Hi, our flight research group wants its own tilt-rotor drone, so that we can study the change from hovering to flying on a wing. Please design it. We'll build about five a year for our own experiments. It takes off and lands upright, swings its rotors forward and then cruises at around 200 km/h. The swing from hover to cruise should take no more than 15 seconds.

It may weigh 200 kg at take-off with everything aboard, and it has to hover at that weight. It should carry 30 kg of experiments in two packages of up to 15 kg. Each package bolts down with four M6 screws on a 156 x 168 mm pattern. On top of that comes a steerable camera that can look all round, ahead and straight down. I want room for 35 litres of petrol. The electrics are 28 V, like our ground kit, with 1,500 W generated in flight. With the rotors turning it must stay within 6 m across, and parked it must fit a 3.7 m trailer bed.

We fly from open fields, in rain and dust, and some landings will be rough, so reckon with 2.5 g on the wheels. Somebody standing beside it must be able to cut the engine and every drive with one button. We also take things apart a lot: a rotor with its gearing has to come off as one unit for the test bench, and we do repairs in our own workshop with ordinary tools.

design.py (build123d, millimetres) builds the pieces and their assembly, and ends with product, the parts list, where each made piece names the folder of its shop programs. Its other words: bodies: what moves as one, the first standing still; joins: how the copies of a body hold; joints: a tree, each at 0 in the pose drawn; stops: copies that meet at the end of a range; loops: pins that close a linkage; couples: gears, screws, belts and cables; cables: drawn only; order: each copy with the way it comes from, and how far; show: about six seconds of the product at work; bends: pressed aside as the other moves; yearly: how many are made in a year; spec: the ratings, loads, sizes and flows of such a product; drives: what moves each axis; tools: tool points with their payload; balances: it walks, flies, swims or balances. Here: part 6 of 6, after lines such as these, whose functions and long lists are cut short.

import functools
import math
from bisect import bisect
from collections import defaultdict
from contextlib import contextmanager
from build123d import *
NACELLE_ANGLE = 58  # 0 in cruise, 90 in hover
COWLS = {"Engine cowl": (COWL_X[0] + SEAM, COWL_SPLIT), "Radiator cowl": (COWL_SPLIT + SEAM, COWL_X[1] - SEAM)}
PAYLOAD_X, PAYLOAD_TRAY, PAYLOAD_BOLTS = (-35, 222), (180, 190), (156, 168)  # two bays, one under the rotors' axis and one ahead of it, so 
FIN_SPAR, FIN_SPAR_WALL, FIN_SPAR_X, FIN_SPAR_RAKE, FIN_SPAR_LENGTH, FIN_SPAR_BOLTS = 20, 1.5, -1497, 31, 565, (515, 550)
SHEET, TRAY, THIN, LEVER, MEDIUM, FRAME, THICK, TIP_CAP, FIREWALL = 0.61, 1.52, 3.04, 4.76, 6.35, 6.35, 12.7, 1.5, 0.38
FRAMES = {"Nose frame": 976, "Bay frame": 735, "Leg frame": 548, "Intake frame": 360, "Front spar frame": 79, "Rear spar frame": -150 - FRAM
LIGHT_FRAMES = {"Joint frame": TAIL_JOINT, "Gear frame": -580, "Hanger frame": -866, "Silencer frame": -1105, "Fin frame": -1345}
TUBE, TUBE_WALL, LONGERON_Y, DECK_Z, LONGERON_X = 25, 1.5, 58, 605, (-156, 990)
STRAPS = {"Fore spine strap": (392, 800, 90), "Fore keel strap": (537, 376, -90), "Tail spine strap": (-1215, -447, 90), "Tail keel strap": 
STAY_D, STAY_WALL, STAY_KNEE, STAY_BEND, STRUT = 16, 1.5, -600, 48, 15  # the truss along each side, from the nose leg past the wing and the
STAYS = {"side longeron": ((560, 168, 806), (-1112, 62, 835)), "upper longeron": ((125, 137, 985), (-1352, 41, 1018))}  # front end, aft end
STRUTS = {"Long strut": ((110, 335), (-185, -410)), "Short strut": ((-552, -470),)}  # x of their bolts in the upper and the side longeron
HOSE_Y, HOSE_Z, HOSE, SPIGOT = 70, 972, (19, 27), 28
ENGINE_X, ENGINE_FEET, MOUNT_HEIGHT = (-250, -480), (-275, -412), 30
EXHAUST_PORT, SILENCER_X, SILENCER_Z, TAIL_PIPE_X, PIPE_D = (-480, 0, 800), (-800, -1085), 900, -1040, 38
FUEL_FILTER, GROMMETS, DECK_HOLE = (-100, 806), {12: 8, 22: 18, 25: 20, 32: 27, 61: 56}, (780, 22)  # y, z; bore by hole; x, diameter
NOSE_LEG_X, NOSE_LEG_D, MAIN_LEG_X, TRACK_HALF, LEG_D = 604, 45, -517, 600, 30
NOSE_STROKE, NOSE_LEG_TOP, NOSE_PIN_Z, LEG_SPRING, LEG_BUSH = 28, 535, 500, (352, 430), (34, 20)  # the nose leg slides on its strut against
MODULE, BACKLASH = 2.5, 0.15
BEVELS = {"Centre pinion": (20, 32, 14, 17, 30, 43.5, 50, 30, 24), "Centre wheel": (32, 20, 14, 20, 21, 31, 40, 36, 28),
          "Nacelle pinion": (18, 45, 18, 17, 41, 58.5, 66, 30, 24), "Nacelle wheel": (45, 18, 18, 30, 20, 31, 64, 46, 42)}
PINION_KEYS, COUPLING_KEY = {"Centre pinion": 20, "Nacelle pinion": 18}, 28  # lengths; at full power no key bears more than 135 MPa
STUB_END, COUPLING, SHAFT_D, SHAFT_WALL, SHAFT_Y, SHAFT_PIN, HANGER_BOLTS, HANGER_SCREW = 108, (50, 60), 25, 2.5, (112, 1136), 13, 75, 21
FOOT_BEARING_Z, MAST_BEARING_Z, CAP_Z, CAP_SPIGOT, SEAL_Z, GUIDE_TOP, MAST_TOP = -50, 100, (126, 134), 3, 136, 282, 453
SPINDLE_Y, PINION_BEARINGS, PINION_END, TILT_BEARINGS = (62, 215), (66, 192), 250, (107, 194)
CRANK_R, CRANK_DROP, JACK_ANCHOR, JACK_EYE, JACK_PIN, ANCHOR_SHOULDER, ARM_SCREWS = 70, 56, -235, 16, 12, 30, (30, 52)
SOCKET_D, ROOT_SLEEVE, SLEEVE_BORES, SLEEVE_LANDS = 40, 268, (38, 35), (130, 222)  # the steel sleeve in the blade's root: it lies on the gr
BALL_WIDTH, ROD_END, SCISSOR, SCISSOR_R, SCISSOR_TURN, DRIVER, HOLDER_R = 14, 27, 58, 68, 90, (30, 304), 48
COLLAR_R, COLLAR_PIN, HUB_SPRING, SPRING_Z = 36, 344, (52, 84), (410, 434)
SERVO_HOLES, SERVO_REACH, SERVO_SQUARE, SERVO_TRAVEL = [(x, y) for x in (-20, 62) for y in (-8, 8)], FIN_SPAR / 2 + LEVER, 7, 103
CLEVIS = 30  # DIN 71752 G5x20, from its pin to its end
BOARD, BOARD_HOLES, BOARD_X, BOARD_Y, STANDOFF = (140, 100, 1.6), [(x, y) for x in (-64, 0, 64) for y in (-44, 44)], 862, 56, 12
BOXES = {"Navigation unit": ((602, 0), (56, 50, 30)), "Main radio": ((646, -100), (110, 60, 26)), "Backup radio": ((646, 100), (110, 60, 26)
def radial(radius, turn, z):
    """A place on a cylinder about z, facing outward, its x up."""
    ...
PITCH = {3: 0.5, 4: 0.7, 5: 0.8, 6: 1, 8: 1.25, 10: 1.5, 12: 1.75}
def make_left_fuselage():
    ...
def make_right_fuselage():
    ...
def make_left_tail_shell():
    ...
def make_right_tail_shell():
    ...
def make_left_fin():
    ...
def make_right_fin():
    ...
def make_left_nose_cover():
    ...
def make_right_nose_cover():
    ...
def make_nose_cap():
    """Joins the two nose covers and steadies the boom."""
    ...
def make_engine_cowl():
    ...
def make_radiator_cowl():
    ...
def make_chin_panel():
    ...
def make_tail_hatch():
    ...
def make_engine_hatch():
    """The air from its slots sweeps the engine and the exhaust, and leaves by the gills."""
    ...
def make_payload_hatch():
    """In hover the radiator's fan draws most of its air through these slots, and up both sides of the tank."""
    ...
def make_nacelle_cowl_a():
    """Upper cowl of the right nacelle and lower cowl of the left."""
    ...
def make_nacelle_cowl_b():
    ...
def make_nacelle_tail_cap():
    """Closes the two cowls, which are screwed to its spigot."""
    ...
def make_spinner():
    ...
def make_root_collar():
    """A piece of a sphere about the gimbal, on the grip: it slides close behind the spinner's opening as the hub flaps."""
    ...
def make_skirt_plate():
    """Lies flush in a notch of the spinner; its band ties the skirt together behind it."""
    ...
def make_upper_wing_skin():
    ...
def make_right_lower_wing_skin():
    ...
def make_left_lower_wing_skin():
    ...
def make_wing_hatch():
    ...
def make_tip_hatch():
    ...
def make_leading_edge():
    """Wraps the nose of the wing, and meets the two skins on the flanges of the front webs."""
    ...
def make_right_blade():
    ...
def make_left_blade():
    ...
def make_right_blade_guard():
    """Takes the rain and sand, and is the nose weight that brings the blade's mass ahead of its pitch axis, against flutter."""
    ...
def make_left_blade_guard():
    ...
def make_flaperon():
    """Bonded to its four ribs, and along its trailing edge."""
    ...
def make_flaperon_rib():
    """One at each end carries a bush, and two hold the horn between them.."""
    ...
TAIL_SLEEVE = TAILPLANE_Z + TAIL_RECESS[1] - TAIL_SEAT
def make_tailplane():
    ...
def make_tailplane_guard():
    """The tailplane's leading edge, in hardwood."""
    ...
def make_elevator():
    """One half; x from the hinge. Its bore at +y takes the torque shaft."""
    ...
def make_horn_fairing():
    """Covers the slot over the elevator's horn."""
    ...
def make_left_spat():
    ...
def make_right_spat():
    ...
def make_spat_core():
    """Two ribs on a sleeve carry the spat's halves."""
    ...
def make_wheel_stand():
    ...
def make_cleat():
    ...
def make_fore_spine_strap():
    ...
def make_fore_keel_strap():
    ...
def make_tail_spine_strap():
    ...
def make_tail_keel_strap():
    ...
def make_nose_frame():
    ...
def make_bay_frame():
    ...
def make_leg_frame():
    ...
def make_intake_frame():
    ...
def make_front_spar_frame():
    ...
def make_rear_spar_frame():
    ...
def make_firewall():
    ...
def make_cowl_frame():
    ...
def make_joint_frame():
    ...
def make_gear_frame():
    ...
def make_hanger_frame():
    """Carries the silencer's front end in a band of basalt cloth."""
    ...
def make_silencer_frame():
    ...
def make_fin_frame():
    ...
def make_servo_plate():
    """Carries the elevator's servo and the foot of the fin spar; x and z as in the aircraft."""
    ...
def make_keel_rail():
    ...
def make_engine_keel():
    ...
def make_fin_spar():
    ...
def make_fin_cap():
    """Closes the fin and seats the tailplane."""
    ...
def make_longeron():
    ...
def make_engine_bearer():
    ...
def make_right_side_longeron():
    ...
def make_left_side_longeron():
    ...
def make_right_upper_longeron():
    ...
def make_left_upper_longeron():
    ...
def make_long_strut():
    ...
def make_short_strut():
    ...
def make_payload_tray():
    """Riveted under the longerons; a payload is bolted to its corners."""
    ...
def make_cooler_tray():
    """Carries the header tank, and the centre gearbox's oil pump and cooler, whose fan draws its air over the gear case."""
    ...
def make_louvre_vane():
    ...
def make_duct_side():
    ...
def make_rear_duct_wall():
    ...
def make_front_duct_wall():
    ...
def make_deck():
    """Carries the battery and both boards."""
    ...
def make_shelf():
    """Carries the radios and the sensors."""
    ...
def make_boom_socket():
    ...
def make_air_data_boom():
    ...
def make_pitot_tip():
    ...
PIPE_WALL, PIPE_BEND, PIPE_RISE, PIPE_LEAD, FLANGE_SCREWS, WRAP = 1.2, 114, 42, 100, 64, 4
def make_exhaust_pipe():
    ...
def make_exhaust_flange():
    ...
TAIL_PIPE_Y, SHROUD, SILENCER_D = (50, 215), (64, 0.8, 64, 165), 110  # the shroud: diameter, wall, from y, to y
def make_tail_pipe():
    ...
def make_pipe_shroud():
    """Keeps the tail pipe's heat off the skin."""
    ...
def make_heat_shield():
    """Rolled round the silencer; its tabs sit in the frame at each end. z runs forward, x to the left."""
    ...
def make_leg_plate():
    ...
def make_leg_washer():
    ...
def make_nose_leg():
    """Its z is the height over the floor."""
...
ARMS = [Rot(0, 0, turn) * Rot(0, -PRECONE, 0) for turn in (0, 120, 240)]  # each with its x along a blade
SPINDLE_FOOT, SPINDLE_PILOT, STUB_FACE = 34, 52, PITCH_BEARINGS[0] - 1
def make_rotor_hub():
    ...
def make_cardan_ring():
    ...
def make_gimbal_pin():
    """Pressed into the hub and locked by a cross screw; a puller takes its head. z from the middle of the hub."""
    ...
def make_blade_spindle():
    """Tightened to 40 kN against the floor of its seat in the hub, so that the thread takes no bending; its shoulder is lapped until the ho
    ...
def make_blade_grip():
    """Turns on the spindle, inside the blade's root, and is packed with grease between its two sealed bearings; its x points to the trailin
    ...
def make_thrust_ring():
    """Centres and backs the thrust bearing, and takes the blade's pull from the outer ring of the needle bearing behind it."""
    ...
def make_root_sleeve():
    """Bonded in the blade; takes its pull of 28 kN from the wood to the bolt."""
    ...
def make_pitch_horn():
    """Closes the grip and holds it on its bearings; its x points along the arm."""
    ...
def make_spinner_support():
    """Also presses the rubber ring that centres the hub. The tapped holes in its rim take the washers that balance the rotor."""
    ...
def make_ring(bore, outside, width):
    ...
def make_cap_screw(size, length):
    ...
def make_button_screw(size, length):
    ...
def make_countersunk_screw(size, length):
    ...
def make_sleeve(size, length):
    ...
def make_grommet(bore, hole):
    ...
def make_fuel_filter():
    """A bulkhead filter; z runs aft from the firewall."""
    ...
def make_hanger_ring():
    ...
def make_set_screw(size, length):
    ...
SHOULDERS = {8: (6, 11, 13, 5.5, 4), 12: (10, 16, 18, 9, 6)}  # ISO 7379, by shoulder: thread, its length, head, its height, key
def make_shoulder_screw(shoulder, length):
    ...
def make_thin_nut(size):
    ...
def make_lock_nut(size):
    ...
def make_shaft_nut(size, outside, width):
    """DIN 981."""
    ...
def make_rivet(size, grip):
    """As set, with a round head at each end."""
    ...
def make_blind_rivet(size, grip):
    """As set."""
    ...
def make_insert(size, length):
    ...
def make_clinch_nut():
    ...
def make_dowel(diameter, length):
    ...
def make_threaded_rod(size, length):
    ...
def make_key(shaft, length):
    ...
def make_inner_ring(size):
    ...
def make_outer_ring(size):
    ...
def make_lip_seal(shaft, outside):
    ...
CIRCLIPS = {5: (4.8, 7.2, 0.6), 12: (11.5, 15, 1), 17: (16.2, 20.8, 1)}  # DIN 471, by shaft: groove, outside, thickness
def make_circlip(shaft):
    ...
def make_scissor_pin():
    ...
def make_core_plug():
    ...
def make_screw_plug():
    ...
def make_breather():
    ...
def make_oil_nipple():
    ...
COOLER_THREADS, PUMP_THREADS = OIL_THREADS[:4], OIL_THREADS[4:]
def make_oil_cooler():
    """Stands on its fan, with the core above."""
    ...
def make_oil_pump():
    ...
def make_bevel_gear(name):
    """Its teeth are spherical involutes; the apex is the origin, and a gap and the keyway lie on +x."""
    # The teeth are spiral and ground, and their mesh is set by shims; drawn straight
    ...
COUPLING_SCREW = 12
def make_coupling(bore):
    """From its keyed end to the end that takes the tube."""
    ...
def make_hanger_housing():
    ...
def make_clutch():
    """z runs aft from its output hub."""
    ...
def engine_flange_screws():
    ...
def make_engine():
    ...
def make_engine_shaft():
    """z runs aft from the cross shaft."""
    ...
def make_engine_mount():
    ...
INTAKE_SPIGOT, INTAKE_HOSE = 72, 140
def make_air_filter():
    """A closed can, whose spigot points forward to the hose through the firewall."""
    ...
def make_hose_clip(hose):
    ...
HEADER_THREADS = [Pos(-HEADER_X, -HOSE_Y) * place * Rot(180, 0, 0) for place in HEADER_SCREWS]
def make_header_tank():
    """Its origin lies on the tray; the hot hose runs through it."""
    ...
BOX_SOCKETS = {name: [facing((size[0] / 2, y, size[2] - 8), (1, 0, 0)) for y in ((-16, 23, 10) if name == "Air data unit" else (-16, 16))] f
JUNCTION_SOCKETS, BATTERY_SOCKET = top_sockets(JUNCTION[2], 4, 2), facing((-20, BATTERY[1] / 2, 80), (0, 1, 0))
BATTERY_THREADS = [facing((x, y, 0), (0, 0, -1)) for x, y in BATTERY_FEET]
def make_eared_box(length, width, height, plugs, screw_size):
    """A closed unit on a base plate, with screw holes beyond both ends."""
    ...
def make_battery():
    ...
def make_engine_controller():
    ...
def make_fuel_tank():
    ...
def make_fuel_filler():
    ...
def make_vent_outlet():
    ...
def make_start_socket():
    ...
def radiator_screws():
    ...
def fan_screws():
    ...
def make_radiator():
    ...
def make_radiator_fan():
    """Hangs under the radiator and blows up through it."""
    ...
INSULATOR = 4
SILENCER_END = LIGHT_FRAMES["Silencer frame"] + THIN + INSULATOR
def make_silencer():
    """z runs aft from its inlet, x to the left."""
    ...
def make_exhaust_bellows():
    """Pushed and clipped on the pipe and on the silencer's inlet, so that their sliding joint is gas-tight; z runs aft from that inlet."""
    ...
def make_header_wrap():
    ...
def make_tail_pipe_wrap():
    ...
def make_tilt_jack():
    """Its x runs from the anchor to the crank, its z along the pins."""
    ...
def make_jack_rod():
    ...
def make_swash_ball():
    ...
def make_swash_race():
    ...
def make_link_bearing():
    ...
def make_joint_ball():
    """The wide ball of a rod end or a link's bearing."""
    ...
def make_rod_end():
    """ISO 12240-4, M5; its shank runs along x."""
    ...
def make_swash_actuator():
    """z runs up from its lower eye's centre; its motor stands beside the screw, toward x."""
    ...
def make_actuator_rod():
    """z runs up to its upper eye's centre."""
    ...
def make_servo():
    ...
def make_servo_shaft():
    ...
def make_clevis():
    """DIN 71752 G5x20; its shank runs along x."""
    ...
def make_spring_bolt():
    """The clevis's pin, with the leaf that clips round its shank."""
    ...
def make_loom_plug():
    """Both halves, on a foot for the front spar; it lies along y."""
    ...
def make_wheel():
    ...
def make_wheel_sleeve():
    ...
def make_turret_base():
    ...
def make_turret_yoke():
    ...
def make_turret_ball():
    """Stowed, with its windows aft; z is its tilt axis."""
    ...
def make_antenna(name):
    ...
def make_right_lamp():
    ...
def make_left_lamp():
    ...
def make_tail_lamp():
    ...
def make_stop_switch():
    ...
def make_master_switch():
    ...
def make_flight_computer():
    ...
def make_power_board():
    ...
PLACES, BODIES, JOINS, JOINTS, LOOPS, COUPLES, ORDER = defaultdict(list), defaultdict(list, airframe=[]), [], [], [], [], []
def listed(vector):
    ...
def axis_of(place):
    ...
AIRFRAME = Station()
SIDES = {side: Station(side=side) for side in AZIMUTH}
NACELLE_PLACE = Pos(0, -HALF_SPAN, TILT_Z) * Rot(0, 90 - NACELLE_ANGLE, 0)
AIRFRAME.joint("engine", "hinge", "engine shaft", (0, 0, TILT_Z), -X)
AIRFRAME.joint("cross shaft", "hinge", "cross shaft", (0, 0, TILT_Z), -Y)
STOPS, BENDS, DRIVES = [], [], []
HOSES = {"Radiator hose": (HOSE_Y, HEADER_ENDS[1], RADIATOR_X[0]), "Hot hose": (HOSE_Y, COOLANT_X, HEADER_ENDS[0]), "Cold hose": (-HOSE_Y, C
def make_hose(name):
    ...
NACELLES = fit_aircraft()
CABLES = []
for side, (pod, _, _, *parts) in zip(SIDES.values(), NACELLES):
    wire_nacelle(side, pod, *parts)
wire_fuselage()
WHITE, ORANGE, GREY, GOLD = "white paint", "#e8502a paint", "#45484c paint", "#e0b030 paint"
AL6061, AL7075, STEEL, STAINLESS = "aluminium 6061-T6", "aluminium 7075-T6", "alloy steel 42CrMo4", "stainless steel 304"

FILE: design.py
# Made pieces by material and finish
MADE = {
    ("PC", WHITE): ["Left fuselage", "Right fuselage", "Left tail shell", "Right tail shell", "Left fin", "Right fin", *COWLS, "Chin panel", "Nacelle cowl A", "Nacelle cowl B", "Wing tip cap",
                    "Payload hatch", "Engine hatch", "Tail hatch", "Left spat", "Right spat", "Wheel stand"],
    ("PC", ORANGE): ["Left nose cover", "Right nose cover"],
    ("resin", WHITE): ["Nacelle tail cap", "Spat core", "Horn fairing"],
    ("aluminium 5052-H32", ORANGE): ["Spinner"],
    ("resin", ORANGE): ["Nose cap", "Skirt plate", "Root collar"],
    ("spruce", WHITE): ["Right blade", "Left blade", "Tailplane", "Elevator"],
    (AL6061, GREY): ["Right blade guard", "Left blade guard"],
    ("ash", ORANGE): ["Tailplane guard"],
    ("plywood", "plywood"): ["Flaperon rib"],
    (AL6061, WHITE): ["Root rib", "End rib", "Tailplane tip", "Nose leg", "Upper wing skin", "Right lower wing skin", "Left lower wing skin", "Wing hatch", "Tip hatch", "Flaperon"],
    (AL6061, ORANGE): ["Leading edge"],
    ("aluminium 5052-H32", WHITE): ["Louvre vane"],
    ("aluminium 5052-H32", "aluminium"): ["Front web", "Rear web", "Duct side", "Front duct wall", "Rear duct wall", "Heat shield", *STRAPS],
    (STEEL, WHITE): ["Right main leg", "Left main leg", "Blade grip"],
    (AL6061, GOLD): ["Air data boom", "Pitot tip"],
    (AL6061, "aluminium"): [*FRAMES, *LIGHT_FRAMES, "Front spar", "Rear spar", "Plain rib", "Servo rib", "Spindle rib", "Longeron", "Engine bearer", "Deck", "Shelf", "Servo plate", "Fin spar", "Fin cap", "Boom socket",
                            "Leg plate", "Leg washer", "Front cowl frame", "Rear cowl frame", "Spinner support", "Hatch rail", "Tip rail", "Keel rail", "Engine keel",
                            *(f"{hand} {name}" for name in STAYS for hand in ("Right", "Left")), *STRUTS, "Cleat", "Payload tray", "Cooler tray", "Nacelle baffle"],
    (AL7075, "aluminium"): ["Centre case", "Centre cap", "Input housing", "Nacelle case", "Mast tower", "Mast cap", "Spindle housing", "Tilt crank", "Jack arm", "Fixed swash ring", "Right swash ring", "Left swash ring", "Ball retainer",
                            "Bearing retainer", "Scissor ring", "Scissor fork", "Scissor link", "Stop collar", "Rotor hub", "Pitch horn", "Wheel fork", "Flaperon arm", "Flaperon horn", "Elevator arm", "Elevator horn", "Elevator hinge", "Nose strut",
                            "Tilt spindle", "Wing shaft", "Gear beam"],
    (STEEL, "blackened steel"): ["Centre shaft", "Input shaft", "Pinion shaft", "Mast", "Cardan ring", "Blade spindle", "Thrust ring", "Root sleeve", "Crank pin", "Gimbal pin"],
    (STAINLESS, "stainless steel"): ["Firewall", "Exhaust pipe", "Exhaust flange", "Tail pipe", "Pipe shroud", "Elevator shaft", "Pushrod tube"],
    ("FR4", "green"): ["Flight computer", "Power board"],
}


def thread(size, start, end, pitch=None, male=False):
    return {"male": male, "d": size, "pitch": pitch or PITCH[size], "from": listed(start), "to": listed(end)}


def threads_at(places, size, depth):
    return [thread(size, place.position, (place * Pos(0, 0, -depth)).position) for place in places]


def bought(what, material="steel", grams=None, finish=None, threads=None, **more):
    entry = {"bought": what, "material": material, "finish": finish or material, "grams": grams, "threads": threads, **more}
    return {key: value for key, value in entry.items() if value}


def unit_of(what, parts, material="steel", finish=None):
    """The parts of one bought unit: name, grams and, if it has any, threads."""
    return {name: bought(what, material, grams, finish, *threads) for name, grams, *threads in parts}


BLACK, ALLOY = "black paint", "aluminium"
BOUGHT = {
    **unit_of("rotary engine 294 cm3 41 kW, liquid-cooled, oil in the fuel, with starter, 28 V 1500 W generator, throttle servo and speed sensor", [("Engine", 28050, threads_at(engine_flange_screws(), 6, 16)), ("Engine shaft", 240)], ALLOY),
    "Clutch": bought("centrifugal clutch with freewheel and elastic coupling, 80 N m", grams=2400, threads=threads_at([radial(20, 0, COUPLING_SCREW)], 5, 9)),
    "Engine mount": bought("rubber buffer 40 x 30, M8", "rubber NBR", 70, "black rubber", [thread(8, (0, 0, 0), (0, 0, 10)), thread(8, (0, 0, MOUNT_HEIGHT), (0, 0, MOUNT_HEIGHT - 12))]),
    "Air filter": bought("air filter in a can, ports 50 mm, with hose clip", ALLOY, 300, BLACK),
    "Intake hose": bought(f"silicone hose 50 x 56 x {INTAKE_HOSE}", "silicone", finish="black rubber"),
    **{name: bought("coolant hose 19 x 27, cut to length", "silicone", finish="blue rubber") for name in HOSES},
    **{f"Hose clip {size}": bought(f"worm-drive hose clip DIN 3017 for {size} mm", STAINLESS, finish="stainless steel", flexible=True) for size in (HOSE[1], PIPE_D + 5, 56)},
    "Header tank": bought("coolant header tank 0.2 l with 1.1 bar pressure cap, half filled", ALLOY, 300, None, threads_at(HEADER_THREADS, 4, 9)),
    "Engine controller": bought("engine controller 28 V with ignition, 55 A generator regulator and fused 15 A fan output", ALLOY, 950, BLACK),
    "Silencer": bought("double-walled insulated silencer 110 x 285", STAINLESS, 2100, "stainless steel", [thread(8, (0, 0, SILENCER_X[0] - SILENCER_END), (0, 0, SILENCER_X[0] - SILENCER_END - 16))]),
    **{name: bought("basalt exhaust wrap 50 mm, 800 C, with steel ties", "fabric", grams, "#6b5d48 plastic") for name, grams in (("Header wrap", 125), ("Tail pipe wrap", 60), ("Silencer band", 30))},
    "Exhaust bellows": bought("exhaust bellows 38 to 50 mm, 900 C", STAINLESS, 110, "stainless steel"),
    "Insulating washer": bought("ceramic washer 8.4 x 24 x 4", "ceramic", 6, "white plastic"),
    "Radiator": bought("radiator 275 x 224 x 75, 20 kW at 0.28 m3/s, filled", ALLOY, 3700, None, threads_at(radiator_screws(), 5, 11.5) + threads_at(fan_screws(), 4, 10)),
    "Radiator fan": bought("brushless fan 210 mm 28 V 330 W, 0.28 m3/s at 520 Pa", "PA6-GF30", 1050, "black plastic"),
    "Fuel tank": bought("fuel tank 43 l with filler seal, roll-over vent valve, 28 V 2 A pump and level sensor", "HDPE", 2550, "black plastic"),
    "Fuel filler": bought("flush fuel filler 36 mm with sealed cap and ring nut", ALLOY, 80),
    "Vent outlet": bought("through-skin vent nipple 7 mm with flame gauze and ring nut", ALLOY, 12),
    "Start socket": bought("ground power socket 28 V 200 A with ring nut", "PA6-GF30", 70, "black plastic"),
    "Loom plug": bought("keyed in-line connector 28 V 20 A, four poles, with foot", "PA6-GF30", 25, "black plastic"),
    "Leg spring": bought("polyurethane spring DIN 9835 25 x 10.5 x 80, 90 Shore A, fitted 2 mm short", "rubber PU", finish="black rubber"),
    "Fuel filter": bought("bulkhead fuel filter M10x1", ALLOY, 50, None, [thread(10, (0, 0, 0), (0, 0, -8), 1, True)]),
    **{name: bought(f"bevel gear, module {MODULE}, {teeth} teeth, case-hardened and ground", "case-hardening steel 16MnCr5", finish="steel") for name, (teeth, *_) in BEVELS.items()},
    **{f"{name} coupling": bought(f"disc coupling 50 x 60, bores {bore} and {SHAFT_D}, 80 N m", grams=430, threads=threads_at([radial(20, 0, COUPLING_SCREW)], 5, 8)) for name, bore in (("Inner", 20), ("Outer", 17))},
    **unit_of("flanged ball bearing unit UFL005", [("Hanger housing", 110), ("Hanger ring", 50, threads_at([radial(17.5, 0, HANGER_SCREW)], 4, 5))]),
    **unit_of("ball bearing 6005 C4, 25 x 47 x 12", [("6005 inner ring", 32), ("6005 outer ring", 48)]),  # C4 leaves play with both rings tight
    **unit_of("ball bearing 6203 C4, 17 x 40 x 12", [("6203 inner ring", 25), ("6203 outer ring", 40)]),
    **unit_of("ball bearing 6204 C4, 20 x 47 x 14", [("6204 inner ring", 42), ("6204 outer ring", 68)]),
    **unit_of("cylindrical roller bearing NJ203 E C4, 17 x 40 x 12", [("NJ203 inner ring", 20), ("NJ203 outer ring", 50)]),
    **unit_of("needle roller bearing NA4903-2RS C3, 17 x 30 x 14", [("NA4903 inner ring", 15), ("NA4903 outer ring", 25)]),
    **unit_of("needle roller bearing NA4904-2RS C3, 20 x 37 x 18", [("NA4904 inner ring", 24), ("NA4904 outer ring", 56)]),
    **unit_of("angular contact ball bearing 7006, sealed and greased, 30 x 55 x 13", [("7006 inner ring", 45), ("7006 outer ring", 70)]),
    **unit_of("ball bearing 61811-2RS C3, 55 x 72 x 9", [("61811 inner ring", 35), ("61811 outer ring", 48)]),
    **unit_of("ball bearing 61815-2RS C3, 75 x 95 x 10", [("61815 inner ring", 62), ("61815 outer ring", 88)]),
    **unit_of("cylindrical roller thrust bearing 81104, 20 x 35 x 10", [("Thrust housing washer", 18), ("Thrust shaft washer", 19)]),
    **unit_of("spherical plain bearing GE40, PTFE-lined, 40 x 62 x 28", [("Swash ball", 160), ("Swash race", 160)]),
    **unit_of("spherical plain bearing 5 x 14 with wide ball", [("Link bearing", 4), ("Link ball", 4)]),
    **unit_of("rod end ISO 12240-4 M5 with wide ball", [("Rod end", 14, [thread(5, (ROD_END, 0, 0), (ROD_END - 12, 0, 0))]), ("Rod end ball", 4)]),
    **{f"Seal {shaft}x{outside}": bought(f"radial shaft seal DIN 3760 {shaft} x {outside} x 7", "rubber FKM", 12, "black rubber") for shaft, outside in ((17, 40), (20, 35), (28, 40))},
    **{f"Key {w}x{h}x{length}": bought(f"parallel key DIN 6885 A {w} x {h} x {length}, tempered", STEEL, finish="steel") for w, h, length in (*((5, 5, length) for length in (*PINION_KEYS.values(), COUPLING_KEY)), (6, 6, 22), (6, 6, COUPLING_KEY), (6, 6, 32), (8, 7, MAST_KEY[1]))},
    **{f"Bush {size}": bought(f"PTFE-lined plain bush {size}", "bronze") for size in ("8x10x15", "10x12x8", "30x34x20")},
    "Shaft nut M30": bought("lock nut DIN 981 KM6, with thread lock", threads=[thread(30, (0, 0, 0), (0, 0, 7), 1.5)]),
    "Shaft nut M55": bought("lock nut DIN 981 KM11, with thread lock", threads=[thread(55, (0, 0, 0), (0, 0, 11), 2)]),
    **{f"Sleeve {size}x{length}": bought(f"spacer sleeve {size + 2} x {size + 0.3} x {length}", finish="zinc steel") for size, length in ((5, TAIL_SLEEVE), (5, FIN_SPAR), (5, TUBE), (5, STRUT + STAY_D), (6, TUBE), (8, TUBE))},
    **{f"Grommet {bore}x{hole}": bought(f"cable grommet {bore} x {hole}", "silicone", finish="black rubber") for hole, bore in GROMMETS.items()},

    **{f"Circlip {shaft}": bought(f"circlip DIN 471 {shaft} x {thick}", "spring steel", finish="blackened steel", flexible=True) for shaft, (*_, thick) in CIRCLIPS.items()},
    **{f"Hard dowel {size}": bought(f"hardened dowel ISO 8734 {size}", "bearing steel 100Cr6", finish="steel") for size in ("2x14", "10x45")},
    "Core plug": bought("core plug DIN 443 14, set in retaining compound", finish="zinc steel"),
    "Blind rivet 4x8": bought("blind rivet ISO 15977 4 x 8", ALLOY, set=True),
    "End washer": bought("large washer DIN 440 R 6.6"),
    **{f"Shoulder screw {size}x{length}": bought(f"shoulder screw ISO 7379 {size} x {length}, 12.9, with thread lock", finish="blackened steel", threads=[thread(SHOULDERS[size][0], (0, 0, -length), (0, 0, -length - SHOULDERS[size][1]), male=True)])
       for size, length in ((8, SOCKET_D), (JACK_PIN, ANCHOR_SHOULDER))},
    "Drain plug": bought("magnetic screw plug DIN 908 M10x1 with seal", threads=[thread(10, (0, 0, 0), (0, 0, -8), 1, True)]),
    "Breather": bought("breather M10x1", "brass", threads=[thread(10, (0, 0, 0), (0, 0, -8), 1, True)]),
    "Oil nipple": bought("hose nipple M10x1 for 6 mm hose, with seal and ear clip", ALLOY, threads=[thread(10, (0, 0, 0), (0, 0, -8), 1, True)]),
    "Oil cooler": bought("oil cooler 100 x 100 x 32 with fan 28 V 12 W, 8 W/K", ALLOY, 340, BLACK, threads_at(COOLER_THREADS, 4, 9)),
    "Oil pump": bought("oil pump 28 V 14 W, 1.5 l/min, with strainer and temperature sensor", ALLOY, 140, BLACK, threads_at(PUMP_THREADS, 4, 9)),
    "Scissor pin": bought("headed pin 5 x 18.5 with groove", finish="zinc steel"),
    "Spring bolt": bought("folding spring bolt for clevis DIN 71752 5x20", "spring steel", finish="zinc steel", flexible=True),
    "Hub spring": bought("rubber ring spring 84 x 52 x 24", "rubber NR", finish="black rubber"),
    **unit_of("ball screw actuator 28 V 6.7 kN, stroke 100, 10 mm/s, with brake and potentiometer", [("Tilt jack", 1650), ("Jack rod", 200)], ALLOY, BLACK),
    **unit_of("brushless ball screw actuator 28 V 1 kN, stroke 77, with driver and encoder", [("Swash actuator", 380, [thread(5, (0, 0, ROD_END), (0, 0, ROD_END - 10), male=True)]),
                                                                                              ("Actuator rod", 45, [thread(5, (0, 0, -ROD_END), (0, 0, 10 - ROD_END), male=True)])], ALLOY, BLACK),
    **unit_of("servo 28 V 11 N m with controller and encoder", [("Servo", 350, threads_at([Pos(x, y) for x, y in SERVO_HOLES], 4, 9)), ("Servo shaft", 20, threads_at([Pos(0, 0, SERVO_REACH + LEVER / 2 - 0.3)], 4, 10.7))], ALLOY, BLACK),
    "Clevis": bought("clevis DIN 71752 G5x20", finish="zinc steel", threads=[thread(5, (CLEVIS, 0, 0), (20, 0, 0))]),
    **unit_of("wheel 150 x 40 with pneumatic tyre and ball bearings", [("Wheel", 420), ("Wheel sleeve", 25)], "PA6", "black rubber"),
    **unit_of("camera turret 190 mm 28 V 70 W, with pan and tilt servos, encoders and slip ring", [("Turret base", 2500), ("Turret yoke", 3000), ("Turret ball", 4500)], ALLOY, WHITE),
    "Battery": bought("lithium iron phosphate battery 25.6 V 20 Ah with protection and thermistor", ALLOY, 4600, BLACK, threads_at(BATTERY_THREADS, 5, 9)),
    "Navigation unit": bought("satellite and inertial navigation unit 5 V 2 W", ALLOY, 150, BLACK),
    "Air data unit": bought("air data unit with height sensor 5 V 1 W", ALLOY, 110, BLACK),
    **{name: bought("data link radio 28 V 25 W with antenna", ALLOY, 350, BLACK) for name in ("Main radio", "Backup radio")},
    "Junction box": bought("CAN junction box 28 V 20 A, eight sockets", ALLOY, 100, BLACK),
    **{name: bought("satellite antenna, blister", "ASA", grams, "white plastic") for name, grams in (("Satellite antenna", 90), ("Backup antenna", 50))},
    **{f"{hand} lamp": bought(f"LED position lamp, {colour}, 28 V 3 W", "PC", 35, "#10202c plastic") for hand, colour in (("Right", "green"), ("Left", "red"))},
    "Tail lamp": bought("LED tail lamp 28 V 2 W", "PC", 20, "white plastic"),
    "Master switch": bought("push-pull circuit breaker switch 28 V 40 A", "PA6-GF30", 60, "black plastic"),
    "Stop switch": bought("emergency stop button 16 mm, 28 V 3 A", "PA6", 25, "red plastic"),
}

STANDARDS = {"Cap screw": "ISO4762", "Button screw": "ISO7380", "Countersunk screw": "ISO10642", "Set screw": "ISO4026", "Lock nut": "ISO7040", "Thin nut": "ISO4035", "Washer": "ISO7089", "Dowel": "ISO2338",
             "Threaded rod": "ROD", "Standoff": "STANDOFF", "Insert": "INSERT", "Clinch nut": "CLINCH", "Rivet": "RIVET"}

PIECES = {name: {"folder": name.lower().replace(" ", "_"), "material": material, "finish": finish} for (material, finish), names in MADE.items() for name in names} | BOUGHT
for name in PLACES.keys() - PIECES.keys():
    kind, size = name.rsplit(" ", 1)
    PIECES[name] = {"bought": f"{STANDARDS[kind]} {size}" + {"Thin nut M10": "x1", "Thin nut M20": "x1.5 with thread lock"}.get(name, "") + " with locking patch" * kind.endswith("screw")}
for size in ("M4x10", "M3x6"):  # the spinners' screws have painted heads
    PIECES[f"Button screw {size}"]["finish"] = ORANGE
PIECES["Rotor hub"]["threads"] = [thread(14, (arm * Pos(SPINDLE_PILOT, 0, 0)).position, (arm * Pos(SPINDLE_FOOT - 2, 0, 0)).position, 1.5) for arm in ARMS]
SHAFT_THREADS = {"Blade spindle": [(14, 1.5, SPINDLE_FOOT, SPINDLE_PILOT - 1.5)], "Tilt spindle": [(55, 2, SPINDLE_Y[1], TILT_BEARINGS[1] + 7)],  # diameter, pitch, from, to
                 "Mast": [(20, 1.5, MAST_TOP, SPRING_Z[1] + 2.3), (30, 1.5, CAP_Z[1], CAP_Z[0] - 2), (30, 1.5, WHEEL_FRONT - 8, WHEEL_FRONT + 2)]}
for name, rows in SHAFT_THREADS.items():
    PIECES[name]["threads"] = [thread(size, (0, 0, start), (0, 0, end), pitch, True) for size, pitch, start, end in rows]


def copies(name, piece):
    return [place * piece for place in PLACES[name]]


if __name__ == "__main__":
    assembly = Compound(children=[
        *copies("Front spar", make_front_spar()),  # Front spar
        *copies("Centre case", make_centre_case()),  # Centre case
        *copies("Input housing", make_input_housing()),  # Input housing
        *copies("Input shaft", make_input_shaft()),  # Input shaft
        *copies("Centre pinion", make_bevel_gear("Centre pinion")),  # Centre pinion
        *copies("End washer", make_ring(6.6, 22, 2)),  # End washer
        *copies("Centre cap", make_centre_cap()),  # Centre cap
        *copies("Centre shaft", make_centre_shaft()),  # Centre shaft
        *copies("Centre wheel", make_bevel_gear("Centre wheel")),  # Centre wheel
        *copies("Breather", make_breather()),  # Breather
        *copies("Oil nipple", make_oil_nipple()),  # Oil nipple
        *copies("Drain plug", make_screw_plug()),  # Drain plug
        *copies("Rear spar", make_rear_spar()),  # Rear spar
        *copies("Inner coupling", make_coupling(20)),  # Inner coupling
        *copies("Root rib", make_root_rib()),  # Root rib
        *copies("Plain rib", make_plain_rib()),  # Plain rib
        *copies("Servo rib", make_servo_rib()),  # Servo rib
        *copies("Servo", make_servo()),  # Servo
        *copies("Servo shaft", make_servo_shaft()),  # Servo shaft
        *copies("Flaperon arm", make_flaperon_arm()),  # Flaperon arm
        *copies("Hanger housing", make_hanger_housing()),  # Hanger housing
        *copies("Hanger ring", make_hanger_ring()),  # Hanger ring
        *copies("Wing shaft", make_wing_shaft()),  # Wing shaft
        *copies("Outer coupling", make_coupling(17)),  # Outer coupling
        *copies("Spindle rib", make_spindle_rib()),  # Spindle rib
        *copies("End rib", make_end_rib()),  # End rib
        *copies("Loom plug", make_loom_plug()),  # Loom plug
        *copies("Flaperon", make_flaperon()),  # Flaperon
        *copies("Flaperon rib", make_flaperon_rib()),  # Flaperon rib
        *copies("Flaperon horn", make_flaperon_horn()),  # Flaperon horn
        *copies("Wing tip cap", make_wing_tip_cap()),  # Wing tip cap
        *copies("Nacelle case", make_nacelle_case()),  # Nacelle case
        *copies("Tilt spindle", make_tilt_spindle()),  # Tilt spindle
        *copies("Pinion shaft", make_pinion_shaft()),  # Pinion shaft
        *copies("Nacelle pinion", make_bevel_gear("Nacelle pinion")),  # Nacelle pinion
        *copies("Mast", make_mast()),  # Mast
        *copies("Core plug", make_core_plug()),  # Core plug
        *copies("Nacelle wheel", make_bevel_gear("Nacelle wheel")),  # Nacelle wheel
        *copies("Mast tower", make_mast_tower()),  # Mast tower
        *copies("Mast cap", make_mast_cap()),  # Mast cap
        *copies("Front cowl frame", make_front_cowl_frame()),  # Front cowl frame
        *copies("Scissor ring", make_scissor_ring()),  # Scissor ring
        *copies("Rear cowl frame", make_rear_cowl_frame()),  # Rear cowl frame
        *copies("Jack arm", make_jack_arm()),  # Jack arm
        *copies("Junction box", make_eared_box(*JUNCTION[:3], JUNCTION_SOCKETS, 4)),  # Junction box
        *copies("Tilt jack", make_tilt_jack()),  # Tilt jack
        *copies("Jack rod", make_jack_rod()),  # Jack rod
        *copies("Tilt crank", make_tilt_crank()),  # Tilt crank
        *copies("Crank pin", make_crank_pin()),  # Crank pin
        *copies("Spindle housing", make_spindle_housing()),  # Spindle housing
        *copies("Nacelle baffle", make_nacelle_baffle()),  # Nacelle baffle
        *copies("Oil cooler", make_oil_cooler()),  # Oil cooler
        *copies("Oil pump", make_oil_pump()),  # Oil pump
        *copies("Swash actuator", make_swash_actuator()),  # Swash actuator
        *copies("Actuator rod", make_actuator_rod()),  # Actuator rod
        *copies("Rod end", make_rod_end()),  # Rod end
        *copies("Rod end ball", make_joint_ball()),  # Rod end ball
        *copies("Fixed swash ring", make_fixed_swash_ring()),  # Fixed swash ring
        *copies("Swash ball", make_swash_ball()),  # Swash ball
        *copies("Swash race", make_swash_race()),  # Swash race
        *copies("Right swash ring", make_right_swash_ring()),  # Right swash ring
        *copies("Bearing retainer", make_bearing_retainer()),  # Bearing retainer
        *copies("Ball retainer", make_ball_retainer()),  # Ball retainer
        *copies("Scissor link", make_scissor_link()),  # Scissor link
        *copies("Link bearing", make_link_bearing()),  # Link bearing
        *copies("Link ball", make_joint_ball()),  # Link ball
        *copies("Scissor fork", make_scissor_fork()),  # Scissor fork
        *copies("Scissor pin", make_scissor_pin()),  # Scissor pin
        *copies("Stop collar", make_stop_collar()),  # Stop collar
        *copies("Cardan ring", make_cardan_ring()),  # Cardan ring
        *copies("Rotor hub", make_rotor_hub()),  # Rotor hub
        *copies("Gimbal pin", make_gimbal_pin()),  # Gimbal pin
        *copies("Blade grip", make_blade_grip()),  # Blade grip
        *copies("Blade spindle", make_blade_spindle()),  # Blade spindle
        *copies("Thrust housing washer", make_ring(21, 35, 5)),  # Thrust housing washer
        *copies("Thrust shaft washer", make_ring(20, 34.4, 5)),  # Thrust shaft washer
        *copies("Thrust ring", make_thrust_ring()),  # Thrust ring
        *copies("Pitch horn", make_pitch_horn()),  # Pitch horn
        *copies("Hub spring", make_ring(*HUB_SPRING, SPRING_Z[1] - SPRING_Z[0])),  # Hub spring
        *copies("Spinner support", make_spinner_support()),  # Spinner support
        *copies("Nacelle cowl A", make_nacelle_cowl_a()),  # Nacelle cowl A
        *copies("Right lamp", make_right_lamp()),  # Right lamp
        *copies("Nacelle tail cap", make_nacelle_tail_cap()),  # Nacelle tail cap
        *copies("Nacelle cowl B", make_nacelle_cowl_b()),  # Nacelle cowl B
        *copies("Front web", make_front_web()),  # Front web
        *copies("Rear web", make_rear_web()),  # Rear web
        *copies("Hatch rail", make_hatch_rail()),  # Hatch rail
        *copies("Upper wing skin", make_upper_wing_skin()),  # Upper wing skin
        *copies("Right lower wing skin", make_right_lower_wing_skin()),  # Right lower wing skin
        *copies("Tip rail", make_tip_rail()),  # Tip rail
        *copies("Leading edge", make_leading_edge()),  # Leading edge
        *copies("Clevis", make_clevis()),  # Clevis
        *copies("Spring bolt", make_spring_bolt()),  # Spring bolt
        *copies("Wing hatch", make_wing_hatch()),  # Wing hatch
        *copies("Tip hatch", make_tip_hatch()),  # Tip hatch
        *copies("Left swash ring", make_left_swash_ring()),  # Left swash ring
        *copies("Left lamp", make_left_lamp()),  # Left lamp
        *copies("Left lower wing skin", make_left_lower_wing_skin()),  # Left lower wing skin
        *copies("Rear spar frame", make_rear_spar_frame()),  # Rear spar frame
        *copies("Front spar frame", make_front_spar_frame()),  # Front spar frame
        *copies("Firewall", make_firewall()),  # Firewall
        *copies("Fuel filter", make_fuel_filter()),  # Fuel filter
        *copies("Longeron", make_longeron()),  # Longeron
        *copies("Payload tray", make_payload_tray()),  # Payload tray
        *copies("Cooler tray", make_cooler_tray()),  # Cooler tray
        *copies("Header tank", make_header_tank()),  # Header tank
        *copies("Radiator hose", make_hose("Radiator hose")),  # Radiator hose
        *copies("Radiator", make_radiator()),  # Radiator
        *copies("Radiator fan", make_radiator_fan()),  # Radiator fan
        *copies("Duct side", make_duct_side()),  # Duct side
        *copies("Rear duct wall", make_rear_duct_wall()),  # Rear duct wall
        *copies("Front duct wall", make_front_duct_wall()),  # Front duct wall
        *copies("Louvre vane", make_louvre_vane()),  # Louvre vane
        *copies("Intake frame", make_intake_frame()),  # Intake frame
        *copies("Fuel tank", make_fuel_tank()),  # Fuel tank
        *copies("Leg frame", make_leg_frame()),  # Leg frame
        *copies("Bay frame", make_bay_frame()),  # Bay frame
        *copies("Deck", make_deck()),  # Deck
        *copies("Nose leg", make_nose_leg()),  # Nose leg
        *copies("Leg spring", make_ring(10.5, 25, LEG_SPRING[1] - LEG_SPRING[0])),  # Leg spring
        *copies("Nose strut", make_nose_strut()),  # Nose strut
        *copies("Leg plate", make_leg_plate()),  # Leg plate
        *copies("Leg washer", make_leg_washer()),  # Leg washer
        *copies("Turret base", make_turret_base()),  # Turret base
        *copies("Turret yoke", make_turret_yoke()),  # Turret yoke
        *copies("Turret ball", make_turret_ball()),  # Turret ball
        *copies("Flight computer", make_flight_computer()),  # Flight computer
        *copies("Power board", make_power_board()),  # Power board
        *copies("Shelf", make_shelf()),  # Shelf
        *copies("Navigation unit", make_eared_box(*BOXES["Navigation unit"][1], BOX_SOCKETS["Navigation unit"], 3)),  # Navigation unit
        *copies("Main radio", make_eared_box(*BOXES["Main radio"][1], BOX_SOCKETS["Main radio"], 3)),  # Main radio
        *copies("Backup radio", make_eared_box(*BOXES["Backup radio"][1], BOX_SOCKETS["Backup radio"], 3)),  # Backup radio
        *copies("Air data unit", make_eared_box(*BOXES["Air data unit"][1], BOX_SOCKETS["Air data unit"], 3)),  # Air data unit
        *copies("Nose frame", make_nose_frame()),  # Nose frame
        *copies("Boom socket", make_boom_socket()),  # Boom socket
        *copies("Air data boom", make_air_data_boom()),  # Air data boom
        *copies("Pitot tip", make_pitot_tip()),  # Pitot tip
        *copies("Engine bearer", make_engine_bearer()),  # Engine bearer
        *copies("Engine controller", make_engine_controller()),  # Engine controller
        *copies("Clutch", make_clutch()),  # Clutch
        *copies("Hot hose", make_hose("Hot hose")),  # Hot hose
        *copies("Cold hose", make_hose("Cold hose")),  # Cold hose
        *copies("Intake hose", make_ring(50, 56, INTAKE_HOSE)),  # Intake hose
        *copies("Engine", make_engine()),  # Engine
        *copies("Engine shaft", make_engine_shaft()),  # Engine shaft
        *copies("Engine mount", make_engine_mount()),  # Engine mount
        *copies("Air filter", make_air_filter()),  # Air filter
        *copies("Joint frame", make_joint_frame()),  # Joint frame
        *copies("Cowl frame", make_cowl_frame()),  # Cowl frame
        *copies("Gear beam", make_gear_beam()),  # Gear beam
        *copies("Gear frame", make_gear_frame()),  # Gear frame
        *copies("Engine keel", make_engine_keel()),  # Engine keel
        *copies("Right upper longeron", make_right_upper_longeron()),  # Right upper longeron
        *copies("Right side longeron", make_right_side_longeron()),  # Right side longeron
        *copies("Long strut", make_long_strut()),  # Long strut
        *copies("Short strut", make_short_strut()),  # Short strut
        *copies("Left upper longeron", make_left_upper_longeron()),  # Left upper longeron
        *copies("Left side longeron", make_left_side_longeron()),  # Left side longeron
        *copies("Exhaust pipe", make_exhaust_pipe()),  # Exhaust pipe
        *copies("Exhaust flange", make_exhaust_flange()),  # Exhaust flange
        *copies("Header wrap", make_header_wrap()),  # Header wrap
        *copies("Exhaust bellows", make_exhaust_bellows()),  # Exhaust bellows
        *copies("Hanger frame", make_hanger_frame()),  # Hanger frame
        *copies("Silencer", make_silencer()),  # Silencer
        *copies("Tail pipe", make_tail_pipe()),  # Tail pipe
        *copies("Tail pipe wrap", make_tail_pipe_wrap()),  # Tail pipe wrap
        *copies("Pipe shroud", make_pipe_shroud()),  # Pipe shroud
        *copies("Silencer band", make_ring(SILENCER_D, SILENCER_D + 2 * WRAP, 25)),  # Silencer band
        *copies("Heat shield", make_heat_shield()),  # Heat shield
        *copies("Servo plate", make_servo_plate()),  # Servo plate
        *copies("Silencer frame", make_silencer_frame()),  # Silencer frame
        *copies("Fin frame", make_fin_frame()),  # Fin frame
        *copies("Keel rail", make_keel_rail()),  # Keel rail
        *copies("Elevator arm", make_elevator_arm()),  # Elevator arm
        *copies("Fin spar", make_fin_spar()),  # Fin spar
        *copies("Fin cap", make_fin_cap()),  # Fin cap
        *copies("Insulating washer", make_ring(8.4, 24, INSULATOR)),  # Insulating washer
        *copies("Tailplane", make_tailplane()),  # Tailplane
        *copies("Tailplane guard", make_tailplane_guard()),  # Tailplane guard
        *copies("Elevator hinge", make_elevator_hinge()),  # Elevator hinge
        *copies("Pushrod tube", make_pushrod_tube()),  # Pushrod tube
        *copies("Elevator horn", make_elevator_horn()),  # Elevator horn
        *copies("Elevator shaft", make_elevator_shaft()),  # Elevator shaft
        *copies("Elevator", make_elevator()),  # Elevator
        *copies("Tailplane tip", make_tailplane_tip()),  # Tailplane tip
        *copies("Horn fairing", make_horn_fairing()),  # Horn fairing
        *copies("Left fuselage", make_left_fuselage()),  # Left fuselage
        *copies("Stop switch", make_stop_switch()),  # Stop switch
        *copies("Master switch", make_master_switch()),  # Master switch
        *copies("Vent outlet", make_vent_outlet()),  # Vent outlet
        *copies("Start socket", make_start_socket()),  # Start socket
        *copies("Fuel filler", make_fuel_filler()),  # Fuel filler
        *copies("Right fuselage", make_right_fuselage()),  # Right fuselage
        *copies("Left tail shell", make_left_tail_shell()),  # Left tail shell
        *copies("Right tail shell", make_right_tail_shell()),  # Right tail shell
        *copies("Left fin", make_left_fin()),  # Left fin
        *copies("Right fin", make_right_fin()),  # Right fin
        *copies("Tail lamp", make_tail_lamp()),  # Tail lamp
        *copies("Right main leg", make_right_main_leg()),  # Right main leg
        *copies("Left main leg", make_left_main_leg()),  # Left main leg
        *copies("Battery", make_battery()),  # Battery
        *copies("Left nose cover", make_left_nose_cover()),  # Left nose cover
        *copies("Nose cap", make_nose_cap()),  # Nose cap
        *copies("Right nose cover", make_right_nose_cover()),  # Right nose cover
        *copies("Satellite antenna", make_antenna("Satellite antenna")),  # Satellite antenna
        *copies("Backup antenna", make_antenna("Backup antenna")),  # Backup antenna
        *copies("Chin panel", make_chin_panel()),  # Chin panel
        *copies("Payload hatch", make_payload_hatch()),  # Payload hatch
        *copies("Engine hatch", make_engine_hatch()),  # Engine hatch
        *copies("Tail hatch", make_tail_hatch()),  # Tail hatch
        *copies("Engine cowl", make_engine_cowl()),  # Engine cowl
        *copies("Radiator cowl", make_radiator_cowl()),  # Radiator cowl
        *copies("Right blade", make_right_blade()),  # Right blade
        *copies("Right blade guard", make_right_blade_guard()),  # Right blade guard
        *copies("Root sleeve", make_root_sleeve()),  # Root sleeve
        *copies("Spinner", make_spinner()),  # Spinner
        *copies("Skirt plate", make_skirt_plate()),  # Skirt plate
        *copies("Root collar", make_root_collar()),  # Root collar
        *copies("Cleat", make_cleat()),  # Cleat
        *copies("Fore spine strap", make_fore_spine_strap()),  # Fore spine strap
        *copies("Fore keel strap", make_fore_keel_strap()),  # Fore keel strap
        *copies("Tail spine strap", make_tail_spine_strap()),  # Tail spine strap
        *copies("Tail keel strap", make_tail_keel_strap()),  # Tail keel strap
        *copies("Left blade", make_left_blade()),  # Left blade
        *copies("Left blade guard", make_left_blade_guard()),  # Left blade guard
        *copies("Wheel fork", make_wheel_fork()),  # Wheel fork
        *copies("Wheel", make_wheel()),  # Wheel
        *copies("Wheel sleeve", make_wheel_sleeve()),  # Wheel sleeve
        *copies("Spat core", make_spat_core()),  # Spat core
        *copies("Left spat", make_left_spat()),  # Left spat
        *copies("Right spat", make_right_spat()),  # Right spat
        *copies("Wheel stand", make_wheel_stand()),  # Wheel stand
        *copies("6005 inner ring", make_inner_ring("6005")),  # 6005 inner ring
        *copies("6005 outer ring", make_outer_ring("6005")),  # 6005 outer ring
        *copies("6203 inner ring", make_inner_ring("6203")),  # 6203 inner ring
        *copies("6203 outer ring", make_outer_ring("6203")),  # 6203 outer ring
        *copies("6204 inner ring", make_inner_ring("6204")),  # 6204 inner ring
        *copies("6204 outer ring", make_outer_ring("6204")),  # 6204 outer ring
        *copies("7006 inner ring", make_inner_ring("7006")),  # 7006 inner ring
        *copies("7006 outer ring", make_outer_ring("7006")),  # 7006 outer ring
        *copies("61811 inner ring", make_inner_ring("61811")),  # 61811 inner ring
        *copies("61811 outer ring", make_outer_ring("61811")),  # 61811 outer ring
        *copies("61815 inner ring", make_inner_ring("61815")),  # 61815 inner ring
        *copies("61815 outer ring", make_outer_ring("61815")),  # 61815 outer ring
        *copies("Bush 8x10x15", make_ring(8.03, 10, 15)),  # Bush 8x10x15
        *copies("Bush 10x12x8", make_ring(10.03, 12, 8)),  # Bush 10x12x8
        *copies("Bush 30x34x20", make_ring(LEG_D, *LEG_BUSH)),  # Bush 30x34x20
        *copies("Button screw M3x6", make_button_screw(3, 6)),  # Button screw M3x6
        *copies("Button screw M3x8", make_button_screw(3, 8)),  # Button screw M3x8
        *copies("Button screw M3x10", make_button_screw(3, 10)),  # Button screw M3x10
        *copies("Button screw M4x8", make_button_screw(4, 8)),  # Button screw M4x8
        *copies("Button screw M4x10", make_button_screw(4, 10)),  # Button screw M4x10
        *copies("Cap screw M3x6", make_cap_screw(3, 6)),  # Cap screw M3x6
        *copies("Cap screw M3x10", make_cap_screw(3, 10)),  # Cap screw M3x10
        *copies("Cap screw M4x8", make_cap_screw(4, 8)),  # Cap screw M4x8
        *copies("Cap screw M4x10", make_cap_screw(4, 10)),  # Cap screw M4x10
        *copies("Cap screw M4x12", make_cap_screw(4, 12)),  # Cap screw M4x12
        *copies("Cap screw M4x14", make_cap_screw(4, 14)),  # Cap screw M4x14
        *copies("Cap screw M4x20", make_cap_screw(4, 20)),  # Cap screw M4x20
        *copies("Cap screw M4x35", make_cap_screw(4, 35)),  # Cap screw M4x35
        *copies("Cap screw M5x10", make_cap_screw(5, 10)),  # Cap screw M5x10
        *copies("Cap screw M5x16", make_cap_screw(5, 16)),  # Cap screw M5x16
        *copies("Cap screw M5x18", make_cap_screw(5, 18)),  # Cap screw M5x18
        *copies("Cap screw M5x25", make_cap_screw(5, 25)),  # Cap screw M5x25
        *copies("Cap screw M5x35", make_cap_screw(5, 35)),  # Cap screw M5x35
        *copies("Cap screw M5x40", make_cap_screw(5, 40)),  # Cap screw M5x40
        *copies("Cap screw M5x55", make_cap_screw(5, 55)),  # Cap screw M5x55
        *copies("Cap screw M6x16", make_cap_screw(6, 16)),  # Cap screw M6x16
        *copies("Cap screw M6x35", make_cap_screw(6, 35)),  # Cap screw M6x35
        *copies("Cap screw M6x40", make_cap_screw(6, 40)),  # Cap screw M6x40
        *copies("Cap screw M6x45", make_cap_screw(6, 45)),  # Cap screw M6x45
        *copies("Cap screw M6x55", make_cap_screw(6, 55)),  # Cap screw M6x55
        *copies("Cap screw M6x70", make_cap_screw(6, 70)),  # Cap screw M6x70
        *copies("Cap screw M8x20", make_cap_screw(8, 20)),  # Cap screw M8x20
        *copies("Cap screw M8x30", make_cap_screw(8, 30)),  # Cap screw M8x30
        *copies("Cap screw M8x35", make_cap_screw(8, 35)),  # Cap screw M8x35
        *copies("Cap screw M8x45", make_cap_screw(8, 45)),  # Cap screw M8x45
        *copies("Cap screw M8x70", make_cap_screw(8, 70)),  # Cap screw M8x70
        *copies("Cap screw M12x30", make_cap_screw(12, 30)),  # Cap screw M12x30
        *copies("Circlip 5", make_circlip(5)),  # Circlip 5
        *copies("Circlip 12", make_circlip(12)),  # Circlip 12
        *copies("Circlip 17", make_circlip(17)),  # Circlip 17
        *copies("Clinch nut M5", make_clinch_nut()),  # Clinch nut M5
        *copies("Countersunk screw M6x20", make_countersunk_screw(6, 20)),  # Countersunk screw M6x20
        *copies("Dowel 4x20", make_dowel(4, 20)),  # Dowel 4x20
        *copies("Dowel 6x40", make_dowel(6, 40)),  # Dowel 6x40
        *copies("Dowel 8x28", make_dowel(8, 28)),  # Dowel 8x28
        *copies("Dowel 8x45", make_dowel(8, 45)),  # Dowel 8x45
        *copies("Grommet 8x12", make_grommet(8, 12)),  # Grommet 8x12
        *copies("Grommet 18x22", make_grommet(18, 22)),  # Grommet 18x22
        *copies("Grommet 20x25", make_grommet(20, 25)),  # Grommet 20x25
        *copies("Grommet 27x32", make_grommet(27, 32)),  # Grommet 27x32
        *copies("Grommet 56x61", make_grommet(56, 61)),  # Grommet 56x61
        *copies("Hard dowel 2x14", make_dowel(2, 14)),  # Hard dowel 2x14
        *copies("Hard dowel 10x45", make_dowel(10, 45)),  # Hard dowel 10x45
        *copies("Hose clip 27", make_hose_clip(27)),  # Hose clip 27
        *copies("Hose clip 43", make_hose_clip(43)),  # Hose clip 43
        *copies("Hose clip 56", make_hose_clip(56)),  # Hose clip 56
        *copies("Insert M3x5", make_insert(3, 5)),  # Insert M3x5
        *copies("Insert M4x6", make_insert(4, 6)),  # Insert M4x6
        *copies("Rivet 4x9.4", make_rivet(4, 9.4)),  # Rivet 4x9.4
        *copies("Blind rivet 4x8", make_blind_rivet(4, THIN + TUBE_WALL)),  # Blind rivet 4x8
        *copies("Key 5x5x18", make_key(17, 18)),  # Key 5x5x18
        *copies("Key 5x5x20", make_key(17, 20)),  # Key 5x5x20

        *copies("Key 5x5x28", make_key(17, COUPLING_KEY)),  # Key 5x5x28
        *copies("Key 6x6x28", make_key(20, COUPLING_KEY)),  # Key 6x6x28
        *copies("Key 6x6x22", make_key(20, 22)),  # Key 6x6x22
        *copies("Key 6x6x32", make_key(20, 32)),  # Key 6x6x32
        *copies("Key 8x7x40", make_key(30, MAST_KEY[1])),  # Key 8x7x40
        *copies("Lock nut M5", make_lock_nut(5)),  # Lock nut M5
        *copies("Lock nut M6", make_lock_nut(6)),  # Lock nut M6
        *copies("Lock nut M8", make_lock_nut(8)),  # Lock nut M8
        *copies("NA4903 inner ring", make_inner_ring("NA4903")),  # NA4903 inner ring
        *copies("NA4903 outer ring", make_outer_ring("NA4903")),  # NA4903 outer ring
        *copies("NA4904 inner ring", make_inner_ring("NA4904")),  # NA4904 inner ring
        *copies("NA4904 outer ring", make_outer_ring("NA4904")),  # NA4904 outer ring
        *copies("NJ203 inner ring", make_inner_ring("NJ203")),  # NJ203 inner ring
        *copies("NJ203 outer ring", make_outer_ring("NJ203")),  # NJ203 outer ring
        *copies("Seal 17x40", make_lip_seal(17, 40)),  # Seal 17x40
        *copies("Seal 20x35", make_lip_seal(20, 35)),  # Seal 20x35
        *copies("Seal 28x40", make_lip_seal(28, 40)),  # Seal 28x40
        *copies("Set screw M4x5", make_set_screw(4, 5)),  # Set screw M4x5
        *copies("Set screw M5x8", make_set_screw(5, 8)),  # Set screw M5x8
        *copies("Shaft nut M30", make_shaft_nut(30, 45, 7)),  # Shaft nut M30
        *copies("Shaft nut M55", make_shaft_nut(55, 75, 11)),  # Shaft nut M55
        *copies("Shoulder screw 8x40", make_shoulder_screw(8, 40)),  # Shoulder screw 8x40
        *copies("Shoulder screw 12x30", make_shoulder_screw(12, 30)),  # Shoulder screw 12x30
        *copies("Sleeve 5x15", make_sleeve(5, 15)),  # Sleeve 5x15
        *copies("Sleeve 5x20", make_sleeve(5, 20)),  # Sleeve 5x20
        *copies("Sleeve 5x25", make_sleeve(5, 25)),  # Sleeve 5x25
        *copies("Sleeve 5x31", make_sleeve(5, 31)),  # Sleeve 5x31
        *copies("Sleeve 6x25", make_sleeve(6, 25)),  # Sleeve 6x25
        *copies("Sleeve 8x25", make_sleeve(8, 25)),  # Sleeve 8x25
        *copies("Standoff M3x12", make_ring(3, 4.2, STANDOFF)),  # Standoff M3x12
        *copies("Thin nut M5", make_thin_nut(5)),  # Thin nut M5
        *copies("Thin nut M10", make_thin_nut(10)),  # Thin nut M10
        *copies("Thin nut M20", make_thin_nut(20)),  # Thin nut M20
        *copies("Threaded rod M5x115", make_threaded_rod(5, 115)),  # Threaded rod M5x115
        *copies("Threaded rod M5x138", make_threaded_rod(5, 138)),  # Threaded rod M5x138
        *copies("Threaded rod M5x577", make_threaded_rod(5, 577)),  # Threaded rod M5x577
        *copies("Washer M4", make_ring(4.3, 9, 0.8)),  # Washer M4
        *copies("Washer M5", make_ring(5.3, 10, 1)),  # Washer M5
        *copies("Washer M6", make_ring(6.4, 12, 1.6)),  # Washer M6
    ])

TILTS, FLAPERONS = [[f"{side} {name}" for side in SIDES] for name in ("tilt", "flaperon")]
STROKES = [f"{side} actuator {k} stroke" for side in SIDES for k in (1, 2, 3)]
GIMBALS = [f"{side} gimbal {name}" for side in SIDES for name in ("roll", "pitch")]


def flight(seconds, engine, nacelle, collective, flaperon, elevator, pan, look):
    held = {**dict.fromkeys(TILTS, NACELLE_ANGLE - nacelle), **dict.fromkeys(STROKES, collective), **dict.fromkeys(FLAPERONS, flaperon), **dict.fromkeys(GIMBALS, 0)}
    return {"move": {"engine": engine, **held, "elevator": elevator, "turret pan": pan, "turret tilt": look}, "seconds": seconds, "steady": True}


product = {
    "name": "Tilt-rotor unmanned aircraft",
    "yearly": 5,
    "pieces": {name: PIECES[name] for name in PLACES},
    "bodies": dict(BODIES),
    "joins": JOINS,
    "joints": JOINTS,
    "stops": STOPS,
    "loops": LOOPS,
    "couples": COUPLES,
    "bends": BENDS,
    "drives": DRIVES,
    "tools": [{"on": f"Payload tray-{k}", "at": listed(AIRFRAME.point(x, 0, DECK_Z - TUBE - THIN)), "payload_kg": 15} for k, x in enumerate(PAYLOAD_X, 1)],
    "balances": True,
    "cables": CABLES,
    "order": ORDER,
    "show": [flight(1.5, 540, 90, -5, 55, 0, 90, 20), flight(1, 1080, 90, -7, 55, -20, 180, 70), flight(2.25, 2430, 0, -30, 0, 20, 180, 20), flight(0.75, 2880, 0, -30, -15, 0, 140, 45)],
    "spec": {
        "grams": 149400,
        "volts": 28,
        "watts": 1500,
        "flows": [{"of": "exhaust gas", "in": listed(AIRFRAME.point(EXHAUST_PORT[0] - 5, *EXHAUST_PORT[1:])), "out": listed(AIRFRAME.point(TAIL_PIPE_X, TAIL_PIPE_Y[1] - 5, SILENCER_Z)), "bore": 30}],
        "loads": [{"joint": "engine", "newton_metres": 54},
                  *({"on": f"Rotor hub-{k}", "newtons": 1100, "way": listed(AIRFRAME.way(axis_of(NACELLE_PLACE)))} for k in (1, 2))],  # thrust in hover
    },
}
